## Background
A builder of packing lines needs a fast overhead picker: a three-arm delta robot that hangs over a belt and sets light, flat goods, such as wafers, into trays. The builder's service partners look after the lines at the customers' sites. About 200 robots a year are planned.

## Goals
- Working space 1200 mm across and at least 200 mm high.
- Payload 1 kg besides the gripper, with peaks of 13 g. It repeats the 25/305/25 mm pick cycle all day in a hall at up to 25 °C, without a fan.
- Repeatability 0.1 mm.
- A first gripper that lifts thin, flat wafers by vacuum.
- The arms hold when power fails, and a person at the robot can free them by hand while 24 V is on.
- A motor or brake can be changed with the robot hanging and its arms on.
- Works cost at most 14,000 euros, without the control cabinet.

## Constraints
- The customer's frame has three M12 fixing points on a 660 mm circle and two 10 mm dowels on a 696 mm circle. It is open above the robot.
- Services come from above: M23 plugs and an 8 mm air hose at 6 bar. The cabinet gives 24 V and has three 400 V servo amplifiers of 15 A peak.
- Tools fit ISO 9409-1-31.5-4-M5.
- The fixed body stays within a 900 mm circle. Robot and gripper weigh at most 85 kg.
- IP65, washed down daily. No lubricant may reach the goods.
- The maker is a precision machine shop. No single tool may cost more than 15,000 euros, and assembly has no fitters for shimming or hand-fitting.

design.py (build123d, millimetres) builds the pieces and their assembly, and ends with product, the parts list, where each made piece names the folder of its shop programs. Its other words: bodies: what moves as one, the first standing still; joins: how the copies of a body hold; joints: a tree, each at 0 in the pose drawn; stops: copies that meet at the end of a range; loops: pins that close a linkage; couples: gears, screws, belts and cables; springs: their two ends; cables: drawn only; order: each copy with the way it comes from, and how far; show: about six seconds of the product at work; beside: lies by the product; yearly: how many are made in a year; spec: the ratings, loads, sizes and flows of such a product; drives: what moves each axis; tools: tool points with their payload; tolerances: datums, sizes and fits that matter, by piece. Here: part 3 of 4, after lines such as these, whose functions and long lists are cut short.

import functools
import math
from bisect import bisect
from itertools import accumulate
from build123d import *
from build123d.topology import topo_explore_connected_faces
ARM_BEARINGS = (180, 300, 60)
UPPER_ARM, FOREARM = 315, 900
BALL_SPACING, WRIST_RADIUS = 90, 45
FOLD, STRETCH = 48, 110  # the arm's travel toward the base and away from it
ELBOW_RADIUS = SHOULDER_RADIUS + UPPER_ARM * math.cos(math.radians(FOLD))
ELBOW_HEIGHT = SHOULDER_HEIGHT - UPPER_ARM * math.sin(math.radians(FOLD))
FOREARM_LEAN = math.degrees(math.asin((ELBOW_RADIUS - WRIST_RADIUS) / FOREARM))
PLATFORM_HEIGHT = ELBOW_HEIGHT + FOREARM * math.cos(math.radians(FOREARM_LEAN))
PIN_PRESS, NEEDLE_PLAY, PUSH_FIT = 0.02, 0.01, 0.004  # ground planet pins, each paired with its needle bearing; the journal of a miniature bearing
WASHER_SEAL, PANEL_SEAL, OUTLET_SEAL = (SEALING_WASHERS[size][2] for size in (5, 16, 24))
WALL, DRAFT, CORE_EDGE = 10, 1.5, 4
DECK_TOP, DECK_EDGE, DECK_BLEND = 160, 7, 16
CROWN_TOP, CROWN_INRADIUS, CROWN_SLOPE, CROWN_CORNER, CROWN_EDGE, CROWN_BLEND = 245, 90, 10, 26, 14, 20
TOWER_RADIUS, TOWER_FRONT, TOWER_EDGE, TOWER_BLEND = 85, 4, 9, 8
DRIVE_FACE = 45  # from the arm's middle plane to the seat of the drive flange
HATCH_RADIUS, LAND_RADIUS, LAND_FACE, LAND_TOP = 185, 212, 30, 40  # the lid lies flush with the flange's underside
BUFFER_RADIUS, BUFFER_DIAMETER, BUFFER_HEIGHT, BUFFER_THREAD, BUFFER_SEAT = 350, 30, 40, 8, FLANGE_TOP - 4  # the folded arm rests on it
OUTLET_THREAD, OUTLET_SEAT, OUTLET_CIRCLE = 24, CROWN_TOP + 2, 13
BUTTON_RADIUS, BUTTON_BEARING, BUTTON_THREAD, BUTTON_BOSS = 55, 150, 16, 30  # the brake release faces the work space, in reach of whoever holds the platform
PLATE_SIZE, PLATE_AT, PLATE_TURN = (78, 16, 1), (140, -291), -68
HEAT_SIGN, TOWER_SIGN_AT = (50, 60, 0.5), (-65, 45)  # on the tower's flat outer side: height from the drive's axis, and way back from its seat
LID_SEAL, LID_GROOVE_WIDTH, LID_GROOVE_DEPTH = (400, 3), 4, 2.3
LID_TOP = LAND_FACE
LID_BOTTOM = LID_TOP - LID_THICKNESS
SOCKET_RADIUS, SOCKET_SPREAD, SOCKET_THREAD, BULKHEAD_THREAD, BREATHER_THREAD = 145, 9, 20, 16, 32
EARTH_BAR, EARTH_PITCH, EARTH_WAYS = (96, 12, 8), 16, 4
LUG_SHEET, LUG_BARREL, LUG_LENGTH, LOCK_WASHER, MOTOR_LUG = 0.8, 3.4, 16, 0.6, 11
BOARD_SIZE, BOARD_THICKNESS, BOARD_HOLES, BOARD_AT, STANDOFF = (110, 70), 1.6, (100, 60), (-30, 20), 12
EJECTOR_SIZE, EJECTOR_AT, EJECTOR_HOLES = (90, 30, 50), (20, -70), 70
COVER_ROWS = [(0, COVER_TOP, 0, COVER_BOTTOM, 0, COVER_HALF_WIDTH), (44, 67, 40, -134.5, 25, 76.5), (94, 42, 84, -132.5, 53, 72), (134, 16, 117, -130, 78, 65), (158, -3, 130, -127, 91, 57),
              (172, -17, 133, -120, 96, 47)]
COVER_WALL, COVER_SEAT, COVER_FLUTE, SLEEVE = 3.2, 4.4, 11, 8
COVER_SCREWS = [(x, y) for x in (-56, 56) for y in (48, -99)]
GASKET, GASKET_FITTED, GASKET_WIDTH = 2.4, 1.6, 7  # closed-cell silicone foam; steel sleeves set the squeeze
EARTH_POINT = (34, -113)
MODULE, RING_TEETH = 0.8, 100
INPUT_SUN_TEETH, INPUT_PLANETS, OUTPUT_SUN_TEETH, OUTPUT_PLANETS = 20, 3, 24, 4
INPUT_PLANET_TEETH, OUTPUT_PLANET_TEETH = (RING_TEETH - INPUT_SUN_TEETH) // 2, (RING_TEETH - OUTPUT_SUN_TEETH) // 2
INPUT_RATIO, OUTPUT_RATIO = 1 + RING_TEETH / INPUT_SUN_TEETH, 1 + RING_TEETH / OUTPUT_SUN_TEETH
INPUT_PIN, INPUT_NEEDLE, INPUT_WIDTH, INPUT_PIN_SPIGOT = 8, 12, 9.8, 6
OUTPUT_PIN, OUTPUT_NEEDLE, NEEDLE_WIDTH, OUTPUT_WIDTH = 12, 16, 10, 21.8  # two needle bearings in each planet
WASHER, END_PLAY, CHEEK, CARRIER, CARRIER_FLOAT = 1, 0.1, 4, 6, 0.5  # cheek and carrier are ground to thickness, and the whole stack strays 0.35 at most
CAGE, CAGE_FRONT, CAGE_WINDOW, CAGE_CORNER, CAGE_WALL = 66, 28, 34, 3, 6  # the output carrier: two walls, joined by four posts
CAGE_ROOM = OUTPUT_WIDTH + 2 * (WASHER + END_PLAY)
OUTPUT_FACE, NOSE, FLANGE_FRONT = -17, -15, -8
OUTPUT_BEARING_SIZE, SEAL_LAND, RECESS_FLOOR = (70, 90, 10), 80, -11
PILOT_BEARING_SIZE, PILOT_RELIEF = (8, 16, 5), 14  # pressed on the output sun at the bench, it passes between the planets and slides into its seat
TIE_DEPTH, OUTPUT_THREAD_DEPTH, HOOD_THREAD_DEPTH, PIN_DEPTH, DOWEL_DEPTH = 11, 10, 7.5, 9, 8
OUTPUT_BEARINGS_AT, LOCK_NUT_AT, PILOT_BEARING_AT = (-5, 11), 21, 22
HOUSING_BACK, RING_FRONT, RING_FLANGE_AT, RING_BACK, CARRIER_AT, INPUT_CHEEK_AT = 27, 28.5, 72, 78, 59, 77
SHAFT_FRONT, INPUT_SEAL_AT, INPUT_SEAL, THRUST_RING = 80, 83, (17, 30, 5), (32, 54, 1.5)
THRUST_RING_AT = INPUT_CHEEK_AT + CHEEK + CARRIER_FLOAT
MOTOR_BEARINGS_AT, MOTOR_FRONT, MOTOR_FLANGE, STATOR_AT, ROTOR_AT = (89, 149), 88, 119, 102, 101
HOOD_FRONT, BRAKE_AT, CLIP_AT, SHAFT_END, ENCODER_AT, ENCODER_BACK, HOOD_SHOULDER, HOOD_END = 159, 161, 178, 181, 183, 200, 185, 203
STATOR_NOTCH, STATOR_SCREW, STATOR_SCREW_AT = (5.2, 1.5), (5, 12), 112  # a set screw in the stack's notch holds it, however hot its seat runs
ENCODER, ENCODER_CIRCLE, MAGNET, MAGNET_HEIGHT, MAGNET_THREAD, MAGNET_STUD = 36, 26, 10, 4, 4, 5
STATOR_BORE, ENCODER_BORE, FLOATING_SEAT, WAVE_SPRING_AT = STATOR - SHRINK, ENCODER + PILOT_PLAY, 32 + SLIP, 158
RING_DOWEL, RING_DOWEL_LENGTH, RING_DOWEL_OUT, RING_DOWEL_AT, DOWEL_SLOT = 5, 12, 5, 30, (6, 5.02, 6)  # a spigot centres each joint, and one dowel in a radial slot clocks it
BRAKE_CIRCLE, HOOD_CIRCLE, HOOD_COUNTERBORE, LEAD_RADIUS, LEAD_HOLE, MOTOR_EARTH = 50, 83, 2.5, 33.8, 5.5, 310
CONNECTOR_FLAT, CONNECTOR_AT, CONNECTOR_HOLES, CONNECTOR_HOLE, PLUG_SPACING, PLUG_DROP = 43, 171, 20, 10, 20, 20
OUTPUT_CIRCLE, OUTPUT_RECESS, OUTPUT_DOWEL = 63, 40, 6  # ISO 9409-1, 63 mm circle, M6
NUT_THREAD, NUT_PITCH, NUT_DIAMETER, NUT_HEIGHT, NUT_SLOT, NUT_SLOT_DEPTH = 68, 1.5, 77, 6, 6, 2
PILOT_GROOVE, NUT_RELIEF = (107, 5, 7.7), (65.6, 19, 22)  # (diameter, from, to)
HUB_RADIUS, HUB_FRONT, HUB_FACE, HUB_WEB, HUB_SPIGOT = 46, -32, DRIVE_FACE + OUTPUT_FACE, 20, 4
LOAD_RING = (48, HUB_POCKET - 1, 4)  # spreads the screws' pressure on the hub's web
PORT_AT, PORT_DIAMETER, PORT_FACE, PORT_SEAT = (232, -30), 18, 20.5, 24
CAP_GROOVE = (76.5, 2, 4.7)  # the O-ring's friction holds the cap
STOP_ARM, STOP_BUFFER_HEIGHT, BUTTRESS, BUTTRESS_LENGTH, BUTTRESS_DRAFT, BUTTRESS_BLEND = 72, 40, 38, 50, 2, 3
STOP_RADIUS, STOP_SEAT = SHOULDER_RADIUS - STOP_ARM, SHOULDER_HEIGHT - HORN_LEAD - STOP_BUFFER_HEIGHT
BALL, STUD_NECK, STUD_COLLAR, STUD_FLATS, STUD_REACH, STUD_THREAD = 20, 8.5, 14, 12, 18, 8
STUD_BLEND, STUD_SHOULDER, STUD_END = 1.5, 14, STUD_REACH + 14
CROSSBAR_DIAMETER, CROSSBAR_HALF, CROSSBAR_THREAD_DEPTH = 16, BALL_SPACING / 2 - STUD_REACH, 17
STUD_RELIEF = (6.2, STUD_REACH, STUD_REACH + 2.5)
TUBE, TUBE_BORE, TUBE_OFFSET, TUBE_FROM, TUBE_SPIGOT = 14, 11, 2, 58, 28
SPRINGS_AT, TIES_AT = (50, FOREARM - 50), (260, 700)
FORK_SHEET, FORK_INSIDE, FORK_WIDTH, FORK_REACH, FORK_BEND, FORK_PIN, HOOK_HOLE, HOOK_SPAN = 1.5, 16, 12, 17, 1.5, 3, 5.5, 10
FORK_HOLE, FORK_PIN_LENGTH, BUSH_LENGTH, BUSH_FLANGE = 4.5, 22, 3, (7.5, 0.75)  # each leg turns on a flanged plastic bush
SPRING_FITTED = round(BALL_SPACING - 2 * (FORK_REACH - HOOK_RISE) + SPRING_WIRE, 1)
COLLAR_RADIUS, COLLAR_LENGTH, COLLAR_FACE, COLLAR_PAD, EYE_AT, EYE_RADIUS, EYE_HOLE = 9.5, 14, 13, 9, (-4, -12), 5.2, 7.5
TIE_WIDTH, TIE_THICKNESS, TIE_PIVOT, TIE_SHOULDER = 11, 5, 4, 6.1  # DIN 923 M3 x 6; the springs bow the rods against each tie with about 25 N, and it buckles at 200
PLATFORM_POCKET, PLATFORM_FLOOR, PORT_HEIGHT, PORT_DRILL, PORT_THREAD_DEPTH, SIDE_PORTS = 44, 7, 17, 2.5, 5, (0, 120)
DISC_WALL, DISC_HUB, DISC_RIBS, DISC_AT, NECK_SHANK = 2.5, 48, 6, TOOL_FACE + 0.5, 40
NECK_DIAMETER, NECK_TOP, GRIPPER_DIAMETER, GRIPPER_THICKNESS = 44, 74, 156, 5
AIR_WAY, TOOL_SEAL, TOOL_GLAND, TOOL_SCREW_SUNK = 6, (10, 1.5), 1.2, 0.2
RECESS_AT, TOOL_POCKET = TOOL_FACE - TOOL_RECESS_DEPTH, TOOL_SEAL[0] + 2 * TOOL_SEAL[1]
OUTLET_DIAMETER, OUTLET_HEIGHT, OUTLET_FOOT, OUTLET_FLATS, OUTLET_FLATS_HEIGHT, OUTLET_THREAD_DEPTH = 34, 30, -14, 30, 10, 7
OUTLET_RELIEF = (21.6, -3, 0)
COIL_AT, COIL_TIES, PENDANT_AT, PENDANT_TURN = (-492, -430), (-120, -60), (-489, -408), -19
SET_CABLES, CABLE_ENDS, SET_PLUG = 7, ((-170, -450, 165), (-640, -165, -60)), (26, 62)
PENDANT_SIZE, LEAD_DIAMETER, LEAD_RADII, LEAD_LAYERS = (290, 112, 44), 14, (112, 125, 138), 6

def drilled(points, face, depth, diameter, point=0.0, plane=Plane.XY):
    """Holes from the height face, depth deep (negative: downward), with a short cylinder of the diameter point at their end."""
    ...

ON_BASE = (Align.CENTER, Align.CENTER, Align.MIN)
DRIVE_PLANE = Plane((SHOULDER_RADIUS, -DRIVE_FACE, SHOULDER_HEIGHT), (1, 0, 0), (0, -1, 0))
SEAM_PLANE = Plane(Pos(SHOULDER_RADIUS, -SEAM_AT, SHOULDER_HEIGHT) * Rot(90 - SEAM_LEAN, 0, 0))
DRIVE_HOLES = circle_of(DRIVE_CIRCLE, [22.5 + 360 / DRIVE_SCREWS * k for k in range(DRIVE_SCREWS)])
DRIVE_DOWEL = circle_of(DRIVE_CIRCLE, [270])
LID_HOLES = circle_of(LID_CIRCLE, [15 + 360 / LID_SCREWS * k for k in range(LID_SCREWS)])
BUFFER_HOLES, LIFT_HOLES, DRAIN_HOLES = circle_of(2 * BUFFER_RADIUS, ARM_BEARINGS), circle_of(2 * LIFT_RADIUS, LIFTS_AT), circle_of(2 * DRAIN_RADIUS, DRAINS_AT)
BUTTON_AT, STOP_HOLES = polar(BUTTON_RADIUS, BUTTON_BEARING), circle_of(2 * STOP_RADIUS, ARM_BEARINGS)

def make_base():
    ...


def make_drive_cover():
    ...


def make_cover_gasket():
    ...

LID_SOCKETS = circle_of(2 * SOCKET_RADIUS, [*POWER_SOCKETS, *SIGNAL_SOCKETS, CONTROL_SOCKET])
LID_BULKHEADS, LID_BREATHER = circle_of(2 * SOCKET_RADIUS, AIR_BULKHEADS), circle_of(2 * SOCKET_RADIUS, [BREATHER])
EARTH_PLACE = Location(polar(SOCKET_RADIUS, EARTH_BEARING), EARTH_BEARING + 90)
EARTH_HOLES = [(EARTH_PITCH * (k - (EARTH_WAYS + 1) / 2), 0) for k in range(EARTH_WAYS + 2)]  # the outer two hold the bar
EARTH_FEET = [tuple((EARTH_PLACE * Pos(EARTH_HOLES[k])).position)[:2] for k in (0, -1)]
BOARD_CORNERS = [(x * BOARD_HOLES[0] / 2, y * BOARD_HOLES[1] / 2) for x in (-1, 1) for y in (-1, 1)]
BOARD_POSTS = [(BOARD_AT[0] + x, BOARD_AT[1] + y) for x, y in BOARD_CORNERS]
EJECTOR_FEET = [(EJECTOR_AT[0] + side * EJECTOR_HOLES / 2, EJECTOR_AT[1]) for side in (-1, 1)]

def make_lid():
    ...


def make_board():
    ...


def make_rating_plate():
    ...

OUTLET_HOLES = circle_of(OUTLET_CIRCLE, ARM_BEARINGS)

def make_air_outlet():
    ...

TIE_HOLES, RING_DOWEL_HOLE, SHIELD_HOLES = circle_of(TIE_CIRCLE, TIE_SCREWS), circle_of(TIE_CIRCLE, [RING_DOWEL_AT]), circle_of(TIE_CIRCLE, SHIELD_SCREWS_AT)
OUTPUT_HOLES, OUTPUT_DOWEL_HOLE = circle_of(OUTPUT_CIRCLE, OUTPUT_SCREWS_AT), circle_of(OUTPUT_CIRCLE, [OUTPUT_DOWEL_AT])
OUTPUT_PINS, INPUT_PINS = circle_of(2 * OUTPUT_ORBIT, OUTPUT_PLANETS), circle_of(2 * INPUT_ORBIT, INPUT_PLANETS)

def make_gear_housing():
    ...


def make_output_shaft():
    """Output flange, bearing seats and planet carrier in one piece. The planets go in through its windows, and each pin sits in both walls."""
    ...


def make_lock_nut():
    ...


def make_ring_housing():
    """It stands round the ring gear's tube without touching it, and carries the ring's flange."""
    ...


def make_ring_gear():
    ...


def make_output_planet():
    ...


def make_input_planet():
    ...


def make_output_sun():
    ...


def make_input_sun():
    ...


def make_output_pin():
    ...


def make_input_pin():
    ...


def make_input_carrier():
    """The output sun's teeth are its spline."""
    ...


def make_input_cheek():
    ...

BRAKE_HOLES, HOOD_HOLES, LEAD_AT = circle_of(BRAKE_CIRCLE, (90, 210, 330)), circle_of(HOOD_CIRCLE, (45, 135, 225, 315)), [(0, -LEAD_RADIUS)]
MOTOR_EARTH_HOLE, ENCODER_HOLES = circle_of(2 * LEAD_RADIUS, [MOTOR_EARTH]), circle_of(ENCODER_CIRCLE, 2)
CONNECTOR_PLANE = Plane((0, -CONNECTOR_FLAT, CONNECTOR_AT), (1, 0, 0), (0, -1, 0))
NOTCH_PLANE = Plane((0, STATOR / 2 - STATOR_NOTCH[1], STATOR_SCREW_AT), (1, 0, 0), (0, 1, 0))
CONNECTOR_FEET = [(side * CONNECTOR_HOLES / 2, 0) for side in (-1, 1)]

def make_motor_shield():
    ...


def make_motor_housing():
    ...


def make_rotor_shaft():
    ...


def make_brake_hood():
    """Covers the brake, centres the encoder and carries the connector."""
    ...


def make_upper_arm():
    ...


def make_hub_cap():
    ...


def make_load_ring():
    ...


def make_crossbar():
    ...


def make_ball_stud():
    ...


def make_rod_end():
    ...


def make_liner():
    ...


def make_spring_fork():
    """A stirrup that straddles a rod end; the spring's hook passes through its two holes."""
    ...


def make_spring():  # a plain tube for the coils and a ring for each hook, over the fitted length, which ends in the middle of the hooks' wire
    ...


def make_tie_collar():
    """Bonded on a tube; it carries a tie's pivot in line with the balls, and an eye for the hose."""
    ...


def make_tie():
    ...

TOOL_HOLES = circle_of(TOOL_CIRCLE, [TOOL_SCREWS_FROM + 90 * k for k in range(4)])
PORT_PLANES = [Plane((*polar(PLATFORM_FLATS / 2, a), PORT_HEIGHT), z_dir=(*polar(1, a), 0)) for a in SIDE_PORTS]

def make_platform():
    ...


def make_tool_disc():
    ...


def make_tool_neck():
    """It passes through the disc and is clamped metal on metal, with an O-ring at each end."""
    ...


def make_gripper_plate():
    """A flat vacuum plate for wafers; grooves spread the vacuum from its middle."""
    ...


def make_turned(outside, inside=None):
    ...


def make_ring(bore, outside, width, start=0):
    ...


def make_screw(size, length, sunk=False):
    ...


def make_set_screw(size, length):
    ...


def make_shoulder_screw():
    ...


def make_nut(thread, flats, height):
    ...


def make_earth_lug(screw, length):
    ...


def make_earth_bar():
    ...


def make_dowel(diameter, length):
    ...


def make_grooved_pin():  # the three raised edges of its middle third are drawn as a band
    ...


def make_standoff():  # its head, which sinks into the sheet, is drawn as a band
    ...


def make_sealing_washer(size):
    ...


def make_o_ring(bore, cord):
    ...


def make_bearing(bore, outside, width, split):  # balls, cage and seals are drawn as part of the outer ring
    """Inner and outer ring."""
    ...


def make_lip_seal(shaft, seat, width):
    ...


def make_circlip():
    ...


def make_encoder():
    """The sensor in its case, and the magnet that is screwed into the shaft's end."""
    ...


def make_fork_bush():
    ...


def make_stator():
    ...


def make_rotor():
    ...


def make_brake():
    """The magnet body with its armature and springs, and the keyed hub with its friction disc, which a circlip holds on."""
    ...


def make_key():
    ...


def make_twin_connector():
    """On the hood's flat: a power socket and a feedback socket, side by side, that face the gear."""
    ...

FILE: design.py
def make_plug():
    return make_turned([(18.6, 0, 0.5), (18.6, 16, 1), (16, 16), (16, 34), (12, 40)], [(15, 0), (15, 8), (0, 8)])


def make_cable_plug():
    diameter, length = SET_PLUG
    return make_turned([(diameter, 0, 1), (diameter, 24, 1), (diameter - 3, 24), (diameter - 3, length - 10), (diameter - 8, length)], [(23, 0), (23, 10), (0, 10)])


def make_panel_part(thread, flange, outside, inside):
    """A socket, bulkhead, breather or button: its flange lies under z = 0, and its thread goes up through the lid."""
    return make_turned([(thread + 3, -outside, 0.5), (thread + 3, -4), (flange, -4), (flange, 0), (thread, 0), (thread, inside, 0.5)], [(thread - 3, -outside), (thread - 3, -6), (0, -6)])


def make_fitting(hose):
    """A round push-in fitting with an M5 stem and its own sealing ring, driven by a hexagon key in its bore."""
    return make_turned([(5, -4, 0.4), (5, 0), (hose + 4, 0), (hose + 4, 13, 0.5), (hose + 2, 13), (hose + 2, 15), (hose + 4, 15), (hose + 4, 16)], [(2.5, -4), (2.5, 4), (hose, 4), (hose, 16)])


def make_heat_sign():
    with BuildPart() as sign:
        with BuildSketch():
            RectangleRounded(*HEAT_SIGN[:2], 3)
        extrude(amount=HEAT_SIGN[2])
    return sign.part


def make_ejector():
    length, width, height = EJECTOR_SIZE
    with BuildPart() as unit:
        Box(length, width, height - 18, align=ON_BASE)
        with Locations(*[(x, 0, height - 18) for x in (-length / 3, 0, length / 3)]):
            Box(length / 4, width - 6, 18, align=ON_BASE)
        add(drilled([(side * EJECTOR_HOLES / 2, 0) for side in (-1, 1)], 0, 9, 4), mode=Mode.SUBTRACT)
    return unit.part


def make_buffer(diameter, height, stud):
    return make_turned([(stud, -10, 0.6), (stud, 0), (diameter, 0), (diameter, height, diameter / 10)])


def make_grommet(hole, wall, head, bore):  # its ribs are drawn as a plain tight shank
    """A push-in grommet, or without a bore a plug; its head lies above z = 0."""
    return make_turned([(hole + 0.3, -wall, 0.4), (hole + 0.3, 0), (head, 0), (head, 1.5, 0.7)], [(bore, -wall), (bore, 1.5)] if bore else None)


def make_pendant():
    length, width, height = PENDANT_SIZE
    with BuildPart() as pendant:
        Box(length, width, height, align=ON_BASE)
        fillet(pendant.edges().filter_by(Axis.Z), 18)
        fillet(pendant.faces().sort_by(Axis.Z)[-1].edges(), 6)
        with Locations(Location((length / 2, 0, height / 2), (0, 90, 0))):
            Cone(11, 7, 40, align=ON_BASE)
    return pendant.part


def make_keypad():
    with BuildPart() as keypad:
        Box(165, 88, 1, align=ON_BASE)
        with Locations((0, 0, 1)):
            with GridLocations(23, 21, 7, 4):
                Box(16, 15, 1.5, align=ON_BASE)
    return keypad.part


def make_coil(radii, diameter, layers):  # its turns are drawn as rings
    """Turns of cable that lie tight on each other, tied into a coil."""
    with BuildPart() as coil:
        with BuildSketch(Plane.XZ):
            with Locations(*[(r + 2 * (n % 2), diameter / 2 + n * (diameter - 1)) for r in radii for n in range(layers)]):
                Circle(diameter / 2)
        revolve(axis=Axis.Z)
    return coil.part


# ---- Where each copy lies

def at(frames, *places):
    return [frame * place for frame in frames for place in places]


def spots(points, z, flip=False):
    return [Location((x, y, z), (180 * flip, 0, 0)) for x, y in points]


def copies(piece, places):
    return [place * piece for place in places]


def up(z):
    return Pos(0, 0, z)


def orbit(journals, teeth, carrier_turn, z):
    """Planets on a carrier's journals, each rolled along the ring to its place."""
    return [Pos(*tuple(Vector(spot).rotate(Axis.Z, carrier_turn))[:2], z) * Rot(0, 0, (carrier_turn + 360 / len(journals) * k) * (1 - RING_TEETH / teeth)) for k, spot in enumerate(journals)]


FLIP = Rot(180, 0, 0)
ARMS = [Rot(0, 0, a) for a in ARM_BEARINGS]
DRIVES, SEAMS = at(ARMS, DRIVE_PLANE.location), at(ARMS, SEAM_PLANE.location)


def cover_end():
    """The middle of the dome's flat end, in the seam's frame."""
    top_y, top_z, low_y, low_z = COVER_ROWS[-1][1:5]
    return Pos(0, (top_y + low_y) / 2, (top_z + low_z) / 2) * Rot(math.degrees(math.atan2(top_z - low_z, top_y - low_y)), 0, 0)


HEAT_SIGNS = at(DRIVES, Rot(0, 0, DRAFT) * Pos(TOWER_RADIUS, *TOWER_SIGN_AT) * Rot(0, 90, 0)) + at(SEAMS, cover_end())  # three on the towers, then three on the covers
CARRIER_TURN = 180 / OUTPUT_SUN_TEETH - FOLD * OUTPUT_RATIO
ROTOR_TURN = 180 / INPUT_SUN_TEETH + CARRIER_TURN * INPUT_RATIO
OUTPUTS, CARRIERS, ROTORS = (at(DRIVES, Rot(0, 0, turn)) for turn in (-FOLD, CARRIER_TURN, ROTOR_TURN))
OUTPUT_WHEELS = at(DRIVES, *orbit(OUTPUT_PINS, OUTPUT_PLANET_TEETH, -FOLD, CAGE_FRONT + WASHER + END_PLAY))
INPUT_WHEELS = at(DRIVES, *orbit(INPUT_PINS, INPUT_PLANET_TEETH, CARRIER_TURN, CARRIER_AT + CARRIER + WASHER + END_PLAY))
CONNECTORS = at(DRIVES, CONNECTOR_PLANE.location)
PLUGS = at(CONNECTORS, *[Location((side * PLUG_SPACING / 2, -12, PLUG_DROP), (90, 0, 0)) for side in (-1, 1)])
HUBS = at(OUTPUTS, up(-DRIVE_FACE))
MOTOR_LUGS = at(DRIVES, Pos(*MOTOR_EARTH_HOLE[0], BRAKE_AT) * Rot(0, 0, MOTOR_EARTH - 100))
FOREARMS = at(ARMS, Pos(ELBOW_RADIUS, 0, ELBOW_HEIGHT) * Rot(0, -FOREARM_LEAN, 0))
RODS = at(FOREARMS, *[Rot(0, 0, turn) * Pos(0, BALL_SPACING / 2) for turn in (0, 180)])
ENDS = at(RODS, Location(), up(FOREARM) * Rot(0, 180, 0))
COLLARS = [rod * Pos(0, TUBE_OFFSET, z) * Rot(0, 180 * (k % 2), 0) for k, rod in enumerate(RODS) for z in TIES_AT]
PLATFORM = up(PLATFORM_HEIGHT) * ARMS[0]
BARS = at(HUBS, Pos(UPPER_ARM, 0)) + [up(PLATFORM_HEIGHT) * arm * Pos(WRIST_RADIUS, 0) * Rot(90, 0, 0) for arm in ARMS]
LID, OUTLET, UNDER_LID = up(LID_BOTTOM), up(OUTLET_SEAT + OUTLET_SEAL), LID_BOTTOM - WASHER_SEAL
BUTTON, EARTH = Pos(*BUTTON_AT, OUTLET_SEAT + PANEL_SEAL) * FLIP, EARTH_PLACE * up(LID_TOP + LOCK_WASHER)
BASE_LUG = SEAMS[2] * Pos(*EARTH_POINT, -GASKET_FITTED) * Rot(0, 0, 150)
EARTH_LUGS = [EARTH * Pos(*spot, EARTH_BAR[2]) * Rot(0, 0, 90) for spot in EARTH_HOLES[1:-1]] + [BASE_LUG]
BOARD, EJECTOR = Pos(*BOARD_AT, LID_BOTTOM + STANDOFF), Pos(*EJECTOR_AT, LID_TOP)
FITTINGS = at([OUTLET], *spots(OUTLET_HOLES, OUTLET_HEIGHT), *spots(OUTLET_HOLES, OUTLET_FOOT, True)) + at([PLATFORM], *[p.location for p in PORT_PLANES], up(PLATFORM_FLOOR) * FLIP)
LEAD_HEIGHT = LEAD_LAYERS * (LEAD_DIAMETER - 1) + 1
PENDANT = Pos(*PENDANT_AT, LEAD_HEIGHT) * Rot(0, 0, PENDANT_TURN)
STOP_BUTTON = PENDANT * Pos(-105, 0, PENDANT_SIZE[2])
SET_PLUGS = [Location((x, y, SET_PLUG[0] / 2), (0, 0, turn)) * Pos(6 * (k % 3), (SET_PLUG[0] + 1) * k) * Rot(0, 90, 0) for x, y, turn in CABLE_ENDS for k in range(SET_CABLES)]

if __name__ == "__main__":
    output_inner, output_outer = make_bearing(*OUTPUT_BEARING_SIZE, 78)
    pilot_inner, pilot_outer = make_bearing(*PILOT_BEARING_SIZE, 10.6)
    front_inner, front_outer = make_bearing(17, 35, 10, 22.8)
    rear_inner, rear_outer = make_bearing(15, 32, 9, 20.4)
    brake_body, brake_hub = make_brake()
    encoder, magnet = make_encoder()
    assembly = Compound(children=[
        Location() * make_base(),  # Base-1
        ARMS[1] * Pos(*PLATE_AT, DECK_TOP) * Rot(0, 0, PLATE_TURN) * make_rating_plate(),  # Rating plate-1
        *copies(make_heat_sign(), HEAT_SIGNS),  # Heat sign
        *copies(make_buffer(BUFFER_DIAMETER, BUFFER_HEIGHT, BUFFER_THREAD), spots(BUFFER_HOLES, BUFFER_SEAT)),  # Buffer
        up(OUTLET_SEAT) * make_sealing_washer(OUTLET_THREAD),  # Outlet seal-1
        OUTLET * make_air_outlet(),  # Air outlet-1
        *copies(make_fitting(6), FITTINGS),  # Hose fitting
        up(LAND_FACE + LID_GROOVE_DEPTH / 2) * make_o_ring(*LID_SEAL),  # Lid O-ring-1
        LID * make_lid(),  # Lid-1
        *copies(make_sealing_washer(5), at(SEAMS, *spots(COVER_SCREWS, COVER_SEAT)) + spots(LID_HOLES, UNDER_LID)),  # Sealing washer
        *copies(make_screw(5, 12), spots(LID_HOLES, UNDER_LID, True)),  # Lid screw
        *copies(make_panel_part(SOCKET_THREAD, 28, 24, 14), spots(LID_SOCKETS[:3], LID_BOTTOM)),  # Power socket
        *copies(make_panel_part(SOCKET_THREAD, 28, 22, 12), spots(LID_SOCKETS[3:], LID_BOTTOM)),  # Signal socket
        *copies(make_nut(SOCKET_THREAD, 24, 4), spots(LID_SOCKETS, LID_TOP)),  # Socket nut
        *copies(make_sealing_washer(BULKHEAD_THREAD), spots(LID_BULKHEADS, LID_BOTTOM - PANEL_SEAL) + spots([BUTTON_AT], OUTLET_SEAT)),  # Panel seal
        *copies(make_panel_part(BULKHEAD_THREAD, 24, 16, 20), spots(LID_BULKHEADS, LID_BOTTOM - PANEL_SEAL)),  # Air bulkhead

        BUTTON * make_panel_part(BUTTON_THREAD, 24, 8, 26),  # Release button-1
        *copies(make_nut(BULKHEAD_THREAD, 20, 4), spots(LID_BULKHEADS, LID_TOP)),  # Bulkhead nut
        *copies(make_panel_part(BREATHER_THREAD, 40, 18, 12), spots(LID_BREATHER, LID_BOTTOM)),  # Breather
        *copies(make_nut(BREATHER_THREAD, 36, 5), spots(LID_BREATHER, LID_TOP)),  # Breather nut
        EARTH * make_earth_bar(),  # Earth bar-1
        *copies(make_sealing_washer(5), spots(EARTH_FEET, UNDER_LID)),  # Earth seal
        *copies(make_screw(5, 12), spots(EARTH_FEET, UNDER_LID, True)),  # Earth screw
        *copies(make_earth_lug(5, LUG_LENGTH), EARTH_LUGS),  # Earth lug
        *copies(make_ring(5.3, 10, LOCK_WASHER), at(EARTH_LUGS, up(LUG_SHEET)) + spots(EARTH_FEET, LID_TOP)),  # Earth lock washer
        *copies(make_screw(5, 8), at(EARTH_LUGS, up(LUG_SHEET + LOCK_WASHER))),  # Bonding screw
        *copies(make_standoff(), spots(BOARD_POSTS, LID_BOTTOM)),  # Standoff
        BOARD * make_board(),  # Brake board-1
        *copies(make_screw(3, 8), at([BOARD], *spots(BOARD_CORNERS, BOARD_THICKNESS))),  # Board screw
        EJECTOR * make_ejector(),  # Ejector-1
        *copies(make_sealing_washer(4), spots(EJECTOR_FEET, UNDER_LID)),  # Ejector seal
        *copies(make_screw(4, 12), spots(EJECTOR_FEET, UNDER_LID, True)),  # Ejector screw
        *copies(make_cover_gasket(), at(SEAMS, up(-(GASKET + GASKET_FITTED) / 2))),  # Cover gasket
        *copies(make_drive_cover(), SEAMS),  # Drive cover
        *copies(make_ring(5.3, SLEEVE, GASKET_FITTED + COVER_SEAT), at(SEAMS, *spots(COVER_SCREWS, -GASKET_FITTED))),  # Cover sleeve
        *copies(make_screw(5, 16), at(SEAMS, *spots(COVER_SCREWS, COVER_SEAT + WASHER_SEAL))),  # Cover screw
        *copies(make_gear_housing(), DRIVES),  # Gear housing
        *copies(make_o_ring(PILOT_GROOVE[0], 2), at(DRIVES, up(sum(PILOT_GROOVE[1:]) / 2))),  # Pilot O-ring
        *copies(make_screw(5, 16), at(DRIVES, *spots(DRIVE_HOLES, FLANGE_FRONT, True))),  # Drive screw
        *copies(make_buffer(BUFFER_DIAMETER, STOP_BUFFER_HEIGHT, BUFFER_THREAD), spots(STOP_HOLES, STOP_SEAT)),  # Stop buffer
        *copies(make_dowel(RING_DOWEL, 2 * DOWEL_DEPTH), at(DRIVES, *spots(DRIVE_DOWEL, FLANGE_FRONT))),  # Drive dowel
        *copies(make_lip_seal(SEAL_LAND, 100, 7), at(DRIVES, up(NOSE))),  # Lip seal
        *copies(output_outer, at(DRIVES, *map(up, OUTPUT_BEARINGS_AT))),  # Output bearing outer
        *copies(output_inner, at(OUTPUTS, *map(up, OUTPUT_BEARINGS_AT))),  # Output bearing inner
        *copies(make_output_shaft(), OUTPUTS),  # Output shaft
        *copies(make_lock_nut(), at(OUTPUTS, up(LOCK_NUT_AT))),  # Lock nut
        *copies(make_ring_housing(), DRIVES),  # Ring housing
        *copies(make_dowel(RING_DOWEL, RING_DOWEL_LENGTH), at(DRIVES, *spots(RING_DOWEL_HOLE, HOUSING_BACK - RING_DOWEL_OUT), *spots(RING_DOWEL_HOLE, RING_FLANGE_AT + RING_DOWEL_OUT, True))),  # Ring dowel
        *copies(make_ring_gear(), DRIVES),  # Ring gear
        *copies(make_output_pin(), at(OUTPUTS, *spots(OUTPUT_PINS, 0))),  # Output pin
        *copies(make_ring(OUTPUT_PIN + 0.1, 20, WASHER), at(OUTPUTS, *spots(OUTPUT_PINS, CAGE_FRONT), *spots(OUTPUT_PINS, CAGE_FRONT + CAGE_ROOM - WASHER))),  # Output washer
        *copies(make_output_planet(), OUTPUT_WHEELS),  # Output planet
        *copies(make_ring(OUTPUT_PIN + PIN_PRESS + NEEDLE_PLAY, OUTPUT_NEEDLE, NEEDLE_WIDTH), at(OUTPUT_WHEELS, up(0.5), up(OUTPUT_WIDTH - NEEDLE_WIDTH - 0.5))),  # Output needle bearing
        *copies(pilot_outer, at(OUTPUTS, up(PILOT_BEARING_AT))),  # Pilot bearing outer
        *copies(pilot_inner, at(CARRIERS, up(PILOT_BEARING_AT))),  # Pilot bearing inner
        *copies(make_output_sun(), CARRIERS),  # Output sun
        *copies(make_input_carrier(), at(CARRIERS, up(CARRIER_AT))),  # Input carrier
        *copies(make_input_pin(), at(CARRIERS, *spots(INPUT_PINS, 0))),  # Input pin
        *copies(make_ring(INPUT_PIN + 0.1, 15, WASHER), at(CARRIERS, *spots(INPUT_PINS, CARRIER_AT + CARRIER), *spots(INPUT_PINS, INPUT_CHEEK_AT - WASHER))),  # Input washer
        *copies(make_input_planet(), INPUT_WHEELS),  # Input planet
        *copies(make_ring(INPUT_PIN + NEEDLE_PLAY, INPUT_NEEDLE, 8, (INPUT_WIDTH - 8) / 2), INPUT_WHEELS),  # Input needle bearing
        *copies(make_input_cheek(), at(CARRIERS, up(INPUT_CHEEK_AT))),  # Input cheek
        *copies(make_input_sun(), ROTORS),  # Input sun
        *copies(make_rotor_shaft(), ROTORS),  # Rotor shaft
        *copies(make_rotor(), ROTORS),  # Rotor
        *copies(make_stator(), DRIVES),  # Stator
        *copies(make_set_screw(*STATOR_SCREW), at(DRIVES, NOTCH_PLANE.offset(STATOR_SCREW[1]).location)),  # Stator screw
        *copies(make_motor_shield(), DRIVES),  # Motor shield
        *copies(make_lip_seal(*INPUT_SEAL), at(DRIVES, up(INPUT_SEAL_AT + INPUT_SEAL[2]) * FLIP)),  # Input seal
        *copies(make_ring(*THRUST_RING, THRUST_RING_AT), DRIVES),  # Thrust ring
        *copies(make_motor_housing(), DRIVES),  # Motor housing
        *copies(front_outer, at(DRIVES, up(MOTOR_BEARINGS_AT[0]))),  # Front bearing outer
        *copies(front_inner, at(ROTORS, up(MOTOR_BEARINGS_AT[0]))),  # Front bearing inner
        *copies(rear_outer, at(DRIVES, up(MOTOR_BEARINGS_AT[1]))),  # Rear bearing outer
        *copies(rear_inner, at(ROTORS, up(MOTOR_BEARINGS_AT[1]))),  # Rear bearing inner
        *copies(make_ring(27.5, 31.5, 1), at(DRIVES, up(WAVE_SPRING_AT))),  # Wave spring
        *copies(make_screw(4, 40), at(DRIVES, *spots(SHIELD_HOLES, MOTOR_FLANGE))),  # Shield screw
        *copies(make_screw(5, 100), at(DRIVES, *spots(TIE_HOLES, MOTOR_FLANGE))),  # Motor screw
        *copies(make_key(), ROTORS),  # Brake key
        *copies(brake_body, at(DRIVES, up(BRAKE_AT))),  # Brake
        *copies(brake_hub, at(ROTORS, up(BRAKE_AT))),  # Brake hub
        *copies(make_screw(3, 20), at(DRIVES, *spots(BRAKE_HOLES, BRAKE_AT + 14))),  # Brake screw
        *copies(make_circlip(), ROTORS),  # Brake circlip
        *copies(make_earth_lug(3, MOTOR_LUG), MOTOR_LUGS),  # Motor lug
        *copies(make_screw(3, 8), at(MOTOR_LUGS, up(LUG_SHEET))),  # Motor earth screw
        *copies(encoder, DRIVES),  # Encoder
        *copies(magnet, ROTORS),  # Encoder magnet
        *copies(make_screw(3, 8, sunk=True), at(DRIVES, *spots(ENCODER_HOLES, HOOD_END))),  # Encoder screw
        *copies(make_brake_hood(), DRIVES),  # Brake hood
        *copies(make_screw(3, 30), at(DRIVES, *spots(HOOD_HOLES, HOOD_SHOULDER - HOOD_COUNTERBORE))),  # Hood screw
        *copies(make_twin_connector(), CONNECTORS),  # Motor connector
        *copies(make_screw(3, 8), at(CONNECTORS, *spots(CONNECTOR_FEET, 3))),  # Connector screw
        *copies(make_plug(), PLUGS),  # Motor plug
        *copies(make_upper_arm(), HUBS),  # Upper arm
        *copies(make_dowel(OUTPUT_DOWEL, 2 * DOWEL_DEPTH), at(HUBS, *spots(OUTPUT_DOWEL_HOLE, HUB_FACE - DOWEL_DEPTH))),  # Arm dowel
        *copies(make_load_ring(), at(HUBS, up(HUB_WEB - LOAD_RING[2]))),  # Load ring
        *copies(make_screw(6, 20), at(HUBS, *spots(OUTPUT_HOLES, HUB_WEB - LOAD_RING[2], True))),  # Arm screw
        *copies(make_hub_cap(), at(HUBS, up(HUB_FRONT))),  # Hub cap
        *copies(make_o_ring(CAP_GROOVE[0], 2), at(HUBS, up(HUB_FRONT + sum(CAP_GROOVE[1:]) / 2))),  # Cap O-ring
        *copies(make_grommet(8, 5, 12, 6), at(HUBS, up(HUB_FRONT - 9) * FLIP)),  # Cap grommet
        *copies(make_grommet(PORT_DIAMETER, 3, 23, 6), at(HUBS, *spots([PORT_AT], -PORT_FACE, True))),  # Arm grommet
        *copies(make_grommet(PORT_DIAMETER, 3, 23, 0), at(HUBS, *spots([PORT_AT], PORT_FACE))),  # Arm plug
        *copies(make_crossbar(), BARS),  # Crossbar
        *copies(make_ball_stud(), at(BARS, up(-BALL_SPACING / 2), FLIP * up(-BALL_SPACING / 2))),  # Ball stud
        *copies(make_ring(TUBE_BORE, TUBE, FOREARM - 2 * TUBE_FROM), at(RODS, Pos(0, TUBE_OFFSET, TUBE_FROM))),  # Forearm tube
        *copies(make_rod_end(), at(ENDS, Pos(0, TUBE_OFFSET))),  # Rod end
        *copies(make_liner(), at(ENDS, Rot(-90, 0, 0))),  # Socket liner
        *copies(make_spring_fork(), at(ENDS, up(SPRINGS_AT[0]))),  # Spring fork
        *copies(make_fork_bush(), at(ENDS, *[Location((side * FORK_INSIDE / 2, 0, SPRINGS_AT[0]), (0, side * 90, 0)) for side in (-1, 1)])),  # Fork bush
        *copies(make_grooved_pin(), at(ENDS, Location((-FORK_PIN_LENGTH / 2, 0, SPRINGS_AT[0]), (0, 90, 0)))),  # Fork pin
        *copies(make_spring(), at(FOREARMS, *[Location((0, -SPRING_FITTED / 2, z), (-90, 0, 0)) for z in SPRINGS_AT])),  # Spring
        *copies(make_tie_collar(), COLLARS),  # Tie collar
        *copies(make_grommet(EYE_HOLE, COLLAR_LENGTH, 2 * EYE_RADIUS, 6.2), at(COLLARS, Pos(*EYE_AT, COLLAR_LENGTH / 2))),  # Hose bush
        *copies(make_tie(), at(FOREARMS, *[Plane((COLLAR_FACE + (TIE_SHOULDER - TIE_THICKNESS) / 2, 0, z), (0, 1, 0), (1, 0, 0)).location for z in TIES_AT])),  # Tie
        *copies(make_shoulder_screw(), at(COLLARS, Location((COLLAR_FACE, -TUBE_OFFSET, 0), (0, 90, 0)))),  # Tie screw
        PLATFORM * make_platform(),  # Platform-1
        PLATFORM * up(DISC_AT) * make_tool_disc(),  # Tool disc-1
        *copies(make_o_ring(*TOOL_SEAL), at([PLATFORM], up(RECESS_AT + TOOL_GLAND / 2), up(NECK_TOP - TOOL_GLAND / 2))),  # Tool O-ring
        PLATFORM * make_tool_neck(),  # Tool neck-1
        PLATFORM * up(NECK_TOP) * make_gripper_plate(),  # Gripper plate-1
        *copies(make_screw(5, 65, sunk=True), at([PLATFORM], *spots(TOOL_HOLES, NECK_TOP + GRIPPER_THICKNESS - TOOL_SCREW_SUNK))),  # Tool screw
        Pos(*COIL_AT) * make_coil(LEAD_RADII, LEAD_DIAMETER, LEAD_LAYERS),  # Pendant lead-1
        PENDANT * make_pendant(),  # Pendant-1
        PENDANT * Pos(40, 0, PENDANT_SIZE[2]) * make_keypad(),  # Keypad-1
        STOP_BUTTON * make_turned([(60, 0), (60, 3), (32, 6), (32, 16)]),  # Stop collar-1
        STOP_BUTTON * make_turned([(20, 16), (20, 22), (38, 22), (38, 32, 4)]),  # Stop button-1
        *copies(make_cable_plug(), SET_PLUGS),  # Cable plug
    ])


# ---- The product

def point(frame, x=0, y=0, z=0):
    return [round(v, 4) for v in (frame * Pos(x, y, z)).position]


def way(frame, x=0, y=0, z=0):
    return [round(v, 6) for v in (frame * Pos(x, y, z)).position - frame.position]


def of(name, k, each=1):
    """The copies of a piece that belong to the k-th drive, arm or rod."""
    return [f"{name}-{k * each + n + 1}" for n in range(each)]


def all_of(k, **counts):
    return [copy for name, each in counts.items() for copy in of(name.replace("_", " "), k, each)]


def one(name, k):
    return f"{name}-{k + 1}"


def made(material, finish, **more):
    return {"material": material, "finish": finish, **more}


def bought(name, finish, material, grams, **more):
    return {"bought": name, "finish": finish, "material": material, "grams": grams, **more}


def thread(male, d, pitch, start, end, x=0, y=0):
    return {"male": male, "d": d, "pitch": pitch, "from": [x, y, start], "to": [x, y, end]}


def sealing_washer(size, grams):
    return bought(f"bonded sealing washer M{size}, stainless with FKM lip", "stainless steel", "stainless steel 304", grams)


def stainless(name):
    return {"bought": name, "finish": "stainless steel", "material": "stainless steel 304"}


BLACK, STEEL, ALLOY, GEAR_STEEL, PIN_STEEL = "#1c1c1e anodised aluminium", "steel", "alloy steel 42CrMo4", "case-hardening steel 16MnCr5", "bearing steel 100Cr6"
ALUMINIUM, STRONG_ALUMINIUM, NICKEL = "aluminium 6061-T6", "aluminium 7075-T6", "nickel"
MOTOR = "frameless servo motor 85 x 52, 560 V, 3.6 Nm at 4.2 A, 10 Nm at 12 A, 6000 rpm, with thermistor and key notch"
BRAKE, ENCODER_NAME = "spring-applied holding brake 60 x 18, 24 V 11 W, 3.2 Nm", "multi-turn absolute kit encoder 36, battery-free, 17 + 16 bit, BiSS, 5 V"
OUTPUT_BEARING, PENDANT_NAME = "angular contact ball bearing 71814, 70 x 90 x 10", "teach pendant 24 V with keypad, two-channel stop button and 10 m lead"

MADE = {
    "Base": made("aluminium A356", "#e9e8e3 paint", threads=[thread(False, d, 1.5, OUTLET_SEAT, CROWN_TOP - WALL, *spot) for d, spot in ((OUTLET_THREAD, (0, 0)), (BUTTON_THREAD, BUTTON_AT))]),
    "Rating plate": made("aluminium 5052-H32", BLACK),
    "Air outlet": made(ALUMINIUM, BLACK, threads=[thread(True, OUTLET_THREAD, 1.5, OUTLET_FOOT, OUTLET_RELIEF[1])]),
    "Lid": made("aluminium 5052-H32", "aluminium"),
    "Brake board": made("FR4", "green"),
    "Cover gasket": made("foam", "light grey rubber"),
    "Drive cover": made("ASA", "#12808e plastic"),
    "Gear housing": made(ALLOY, "#2a2a2c paint"),
    "Output shaft": made(ALLOY, NICKEL, threads=[thread(True, NUT_THREAD, NUT_PITCH, NUT_RELIEF[2], CAGE_FRONT)]),
    "Lock nut": made(ALLOY, STEEL, threads=[thread(False, NUT_THREAD, NUT_PITCH, 0, NUT_HEIGHT)]),
    "Ring housing": made("steel C45", STEEL),
    "Ring gear": made(ALLOY, STEEL),
    "Output planet": made(GEAR_STEEL, STEEL),
    "Input planet": made(GEAR_STEEL, STEEL),
    "Output sun": made(GEAR_STEEL, STEEL),
    "Input sun": made(GEAR_STEEL, STEEL),
    "Input carrier": made("steel C45", STEEL),
    "Input cheek": made("steel C45", STEEL),
    "Rotor shaft": made(ALLOY, STEEL),
    "Motor shield": made(ALUMINIUM, BLACK),
    "Motor housing": made(ALUMINIUM, BLACK),
    "Brake hood": made(ALUMINIUM, BLACK),
    "Upper arm": made("aluminium A356", "#202124 paint"),
    "Hub cap": made("acetal (POM)", "#202124 plastic"),
    "Crossbar": made(STRONG_ALUMINIUM, BLACK, threads=[thread(False, STUD_THREAD, 1.25, side * CROSSBAR_HALF, side * (CROSSBAR_HALF - CROSSBAR_THREAD_DEPTH)) for side in (-1, 1)]),
    "Ball stud": made("stainless steel 420", "stainless steel", threads=[thread(True, STUD_THREAD, 1.25, STUD_RELIEF[2], STUD_END)]),
    "Rod end": made(STRONG_ALUMINIUM, BLACK),
    "Socket liner": made("acetal (POM)", "black plastic", flexible=True),  # a PTFE-filled bearing grade, which the name leaves out
    "Spring fork": made("stainless steel 304", "stainless steel"),
    "Spring": made("stainless steel 304", "blackened steel"),
    "Tie collar": made(ALUMINIUM, BLACK),
    "Tie": made("acetal (POM)", "black plastic"),
    "Platform": made(STRONG_ALUMINIUM, BLACK),
    "Tool disc": made("PA12", "white plastic"),
    "Tool neck": made(ALUMINIUM, BLACK),
    "Gripper plate": made(ALUMINIUM, "#8a8581 anodised aluminium"),
    "Output pin": made(GEAR_STEEL, STEEL),
    "Input pin": made(PIN_STEEL, STEEL),
    "Load ring": made("stainless steel 304", "stainless steel"),
}
BOUGHT = {
    "Buffer": bought(f"polyurethane buffer {BUFFER_DIAMETER} x {BUFFER_HEIGHT}, 90 Shore A, with M8 stud", "light grey rubber", "TPU", 46, threads=[thread(True, BUFFER_THREAD, 1.25, 0, -10)]),
    "Stop buffer": bought(f"polyurethane buffer {BUFFER_DIAMETER} x {STOP_BUFFER_HEIGHT}, 90 Shore A, with M8 stud", "light grey rubber", "TPU", 46, threads=[thread(True, BUFFER_THREAD, 1.25, 0, -10)]),
    "Heat sign": bought("self-adhesive hot-surface sign ISO 7010 W017, 50 x 60, printed with the cooling time", "#e3d34a plastic", "PET", 2),
    "Hose fitting": bought("push-in fitting M5 for 6 mm hose", "black plastic", "brass C360", 5, threads=[thread(True, 5, 0.8, 0, -4)]),
    "Outlet seal": sealing_washer(OUTLET_THREAD, 4),
    "Lid O-ring": {"bought": "ORING {}x{}".format(*LID_SEAL), "material": "rubber EPDM"},
    "Sealing washer": sealing_washer(5, 0.4),
    "Lid screw": stainless("ISO4762 M5x12"),
    "Power socket": bought("M23 power panel socket, 8 pins, 630 V 28 A, IP67, with O-ring", NICKEL, "brass C360", 60, threads=[thread(True, SOCKET_THREAD, 1.5, 0, 14)]),
    "Signal socket": bought("M23 signal panel socket, 12 pins, 160 V 7 A, IP67, with O-ring", NICKEL, "brass C360", 50, threads=[thread(True, SOCKET_THREAD, 1.5, 0, 12)]),
    "Socket nut": bought("lock nut M20 x 1.5", NICKEL, "brass C360", 6, threads=[thread(False, SOCKET_THREAD, 1.5, 0, 4)]),
    "Air bulkhead": bought("push-in bulkhead union M16 x 1.5 for 8 mm hose", NICKEL, "brass C360", 30, threads=[thread(True, BULKHEAD_THREAD, 1.5, 0, 20)]),
    "Release button": bought("push button 16 mm, changeover, 24 V 3 A, IP67", "stainless steel", "stainless steel 304", 20, threads=[thread(True, BUTTON_THREAD, 1.5, 0, 26)]),
    "Bulkhead nut": bought("lock nut M16 x 1.5", NICKEL, "brass C360", 5, threads=[thread(False, BULKHEAD_THREAD, 1.5, 0, 4)]),
    "Panel seal": sealing_washer(BULKHEAD_THREAD, 2),
    "Breather": bought("breather with relief valve M32 x 1.5, opens at 50 mbar, IP67, with O-ring", "black plastic", "PA6-GF30", 22, threads=[thread(True, BREATHER_THREAD, 1.5, 0, 12)]),
    "Breather nut": bought("lock nut M32 x 1.5", NICKEL, "brass C360", 13, threads=[thread(False, BREATHER_THREAD, 1.5, 0, 5)]),
    "Earth bar": bought("earth bar 12 x 8, six M5, tinned", "tin", "brass C360", 70, threads=[thread(False, 5, 0.8, 0, EARTH_BAR[2], *spot) for spot in EARTH_HOLES]),
    "Earth seal": sealing_washer(5, 0.4),
    "Earth screw": stainless("ISO4762 M5x12"),
    "Earth lug": bought("ring terminal M5 for 0.5 to 1.5 mm2", "tin", "copper", 0.9),
    "Earth lock washer": bought("toothed lock washer DIN 6798 A 5.3", "stainless steel", "stainless spring steel 301", 0.25),
    "Bonding screw": stainless("ISO4762 M5x8"),
    "Standoff": bought(f"blind self-clinching standoff M3 x {STANDOFF}", "zinc steel", "mild steel S235", 0.9, threads=[thread(False, 3, 0.5, STANDOFF, 4)]),
    "Board screw": stainless("ISO4762 M3x8"),
    "Ejector": bought("vacuum ejector with suction valve, blow-off valve and vacuum switch, 24 V 3 W", "dark grey plastic", "PA6-GF30", 220,
                      threads=[thread(False, 4, 0.7, 0, 9, side * EJECTOR_HOLES / 2) for side in (-1, 1)]),
    "Ejector seal": sealing_washer(4, 0.2),
    "Ejector screw": stainless("ISO4762 M4x12"),
    "Cover sleeve": bought("spacer sleeve 5.3 x 8 x 6", "stainless steel", "stainless steel 304", 1.3),
    "Cover screw": stainless("ISO4762 M5x16"),
    "Pilot O-ring": {"bought": f"ORING {PILOT_GROOVE[0]}x2", "material": "rubber FKM"},
    "Drive screw": stainless("ISO4762 M5x16"),
    "Drive dowel": stainless("ISO2338 5x16"),
    "Lip seal": bought("radial shaft seal 80 x 100 x 7, FKM", "black rubber", "rubber FKM", 35),
    "Output bearing outer": bought(OUTPUT_BEARING, STEEL, "bearing steel 100Cr6", 85),
    "Output bearing inner": bought(OUTPUT_BEARING, STEEL, "bearing steel 100Cr6", 55),
    "Ring dowel": {"bought": "ISO2338 5x12"},
    "Output washer": bought("thrust washer 12 x 20 x 1", "bronze", "phosphor bronze", 1.7),
    "Output needle bearing": bought("drawn cup needle bearing HK1210", STEEL, "bearing steel 100Cr6", 4.6),
    "Pilot bearing outer": {"bought": "BEARING 688"},
    "Pilot bearing inner": {"bought": "BEARING 688"},
    "Input washer": bought("thrust washer 8 x 15 x 1", "bronze", "phosphor bronze", 1),
    "Input needle bearing": bought("drawn cup needle bearing HK0808", STEEL, "bearing steel 100Cr6", 3),
    "Rotor": bought(MOTOR, STEEL, "mild steel S235", 370),
    "Input seal": bought("radial shaft seal {} x {} x {}, FKM".format(*INPUT_SEAL), "black rubber", "rubber FKM", 4),
    "Thrust ring": bought("PTFE-faced thrust washer {} x {} x {}".format(*THRUST_RING), "bronze", "phosphor bronze", 17),
    "Stator": bought(MOTOR, "copper", "electrical steel M270-35A", 1150),
    "Front bearing outer": {"bought": "BEARING 6003"},
    "Front bearing inner": {"bought": "BEARING 6003"},
    "Rear bearing outer": {"bought": "BEARING 6002"},
    "Rear bearing inner": {"bought": "BEARING 6002"},
    "Wave spring": bought("wave washer for a 32 mm bearing, 2.5 free, 80 N at 1 mm", "blackened steel", "spring steel", 0.6),  # drawn flat at its fitted height
    "Shield screw": {"bought": "ISO4762 M4x40"},
    "Motor screw": {"bought": "ISO4762 M5x100"},
    "Stator screw": {"bought": "ISO4026 M5x12"},
    "Brake key": bought("parallel key DIN 6885 A 4 x 4 x 12", STEEL, "steel C45", 1.4),
    "Brake": bought(BRAKE, "zinc steel", "mild steel S235", 270),
    "Brake hub": bought(BRAKE, STEEL, "steel C45", 45),
    "Brake screw": {"bought": "ISO4762 M3x20"},
    "Brake circlip": bought("circlip DIN 471 12 x 1", "blackened steel", "spring steel", 0.5, flexible=True),
    "Motor lug": bought("toothed ring terminal M3 for 0.5 to 1.5 mm2", "tin", "copper", 0.5),
    "Motor earth screw": {"bought": "ISO4762 M3x8"},
    "Encoder": bought(ENCODER_NAME, STEEL, "mild steel S235", 45, threads=[thread(False, 3, 0.5, ENCODER_BACK, ENCODER_BACK - 7, *spot) for spot in ENCODER_HOLES]),
    "Encoder magnet": bought(ENCODER_NAME, "stainless steel", "stainless steel 303", 3, threads=[thread(True, MAGNET_THREAD, 0.7, SHAFT_END, SHAFT_END - MAGNET_STUD)]),
    "Encoder screw": {"bought": "ISO10642 M3x8"},
    "Hood screw": {"bought": "ISO4762 M3x30"},
    "Motor connector": bought("twin angled motor socket M15, power 630 V 14 A and 12 signal pins, keyed", NICKEL, "zinc", 55),
    "Connector screw": {"bought": "ISO4762 M3x8"},
    "Motor plug": bought("keyed quick-lock cable plug M15, 630 V 14 A", "black plastic", "PA6-GF30", 22),
    "Arm dowel": {"bought": "ISO2338 6x16"},
    "Arm screw": {"bought": "ISO4762 M6x20"},  # of class 12.9, which the name leaves out
    "Cap O-ring": {"bought": f"ORING {CAP_GROOVE[0]}x2", "material": "rubber EPDM"},
    "Cap grommet": bought("grommet 8 mm for 6 mm hose", "grey rubber", "silicone", 0.3),
    "Arm grommet": bought("grommet 18 mm for 6 mm hose", "white rubber", "silicone", 1.5),
    "Arm plug": bought("blanking plug 18 mm", "white rubber", "silicone", 1.6),
    "Forearm tube": bought(f"high-modulus carbon fibre tube {TUBE} x {TUBE_BORE}, 230 GPa, {FOREARM - 2 * TUBE_FROM} long", "#17171a plastic", "carbon fibre", 74),
    "Fork pin": bought(f"grooved pin ISO 8742 {FORK_PIN} x {FORK_PIN_LENGTH}", "stainless steel", "stainless steel 303", 1.2),
    "Fork bush": bought(f"self-lubricating flanged bush {FORK_PIN} x {FORK_HOLE} x {BUSH_LENGTH}", "black plastic", "acetal (POM)", 0.07),
    "Hose bush": bought("grommet bush 7.5 x 14 for 6 mm hose", "black rubber", "silicone", 0.3),
    "Tie screw": bought("shoulder screw DIN 923 M3 x 6", "stainless steel", "stainless steel 304", 1.3, threads=[thread(True, 3, 0.5, 0, -4.5)]),
    "Tool O-ring": {"bought": "ORING {}x{}".format(*TOOL_SEAL), "material": "rubber NBR"},
    "Tool screw": stainless("ISO10642 M5x65"),
    "Pendant lead": bought(PENDANT_NAME, "#4b4a4e rubber", "PVC", 1500),
    "Pendant": bought(PENDANT_NAME, "#174a52 plastic", "ABS", 900),
    "Keypad": bought(PENDANT_NAME, "#a9c3d2 plastic", "PET", 30),
    "Stop collar": bought(PENDANT_NAME, "#e3d34a plastic", "PA6", 20),
    "Stop button": bought(PENDANT_NAME, "#b0261c plastic", "PA6", 15),
    "Cable plug": bought("keyed cable plug M23", NICKEL, "zinc", 60),
}

BODIES, JOINS, JOINTS, STOP_LIST, LOOPS, COUPLES, SPRINGS, ORDER, LATER, CABLES = {"base": ["Base-1"]}, [], [], [], [], [], [], [], [], []


# Every screw, ball stud and lock nut is set with threadlocker, and the gearbox's faces with flange sealant; neither is listed as a join
def join(how, first, second):
    """Joins copies in pairs; a single copy on one side is joined to each on the other."""
    first, second = ([side] if isinstance(side, str) else side for side in (first, second))
    JOINS.extend([first[n % len(first)], second[n % len(second)], how] for n in range(max(len(first), len(second))))


def put(what, frame=Location(), x=0, y=0, z=0):
    """A step of the order: the copies come from (x, y, z) of that frame."""
    travel = math.hypot(x, y, z)
    return {"put": [what] if isinstance(what, str) else what, "from": way(frame, x / travel, y / travel, z / travel), "travel": travel} if travel else {"put": [what]}


def group(name, *steps):
    return {"group": name, "steps": list(steps)}


def hinge(name, on, moves, frame, **more):
    JOINTS.append({"name": name, "type": "hinge", "on": on, "moves": moves, "at": point(frame), "axis": way(frame, z=1), **more})


def cable(d, finish, *through):
    CABLES.append({"d": d, "finish": finish, "through": [[body, point(frame, *spot), way(frame, *Vector(heading).normalized())] for body, frame, spot, heading in through]})


def add_planets(k, stage, count, rows, wheels, carrier, holders, ratio):
    """One stage's planets as bodies, with so many rows of needles; gives its pins, its washers, and the steps that fit the planets with their bearings."""
    pins, washers, planets, groups = of(f"{stage} pin", k, count), of(f"{stage} washer", k, 2 * count), of(f"{stage} planet", k, count), []
    for holder in holders:
        join("press", pins, holder)
    BODIES[carrier] += [*pins, *washers]
    for n in range(count):
        name, needles = f"{stage.lower()} planet {k + 1}{'abcd'[n]}", of(f"{stage} needle bearing", k * count + n, rows)
        BODIES[name] = [planets[n], *needles]
        join("press", needles, planets[n])
        hinge(name, carrier, name, wheels[k * count + n] * up(5))
        COUPLES.append({"follows": name, "drive": f"shoulder {k + 1}", "ratio": ratio, "between": [planets[n], one("Ring gear", k)], "planet": True})
        groups.append(group(name, put(planets[n]), *[put(needle, DRIVES[k], z=z) for needle, z in zip(needles, (-20, 20))]))
    return pins, washers, groups
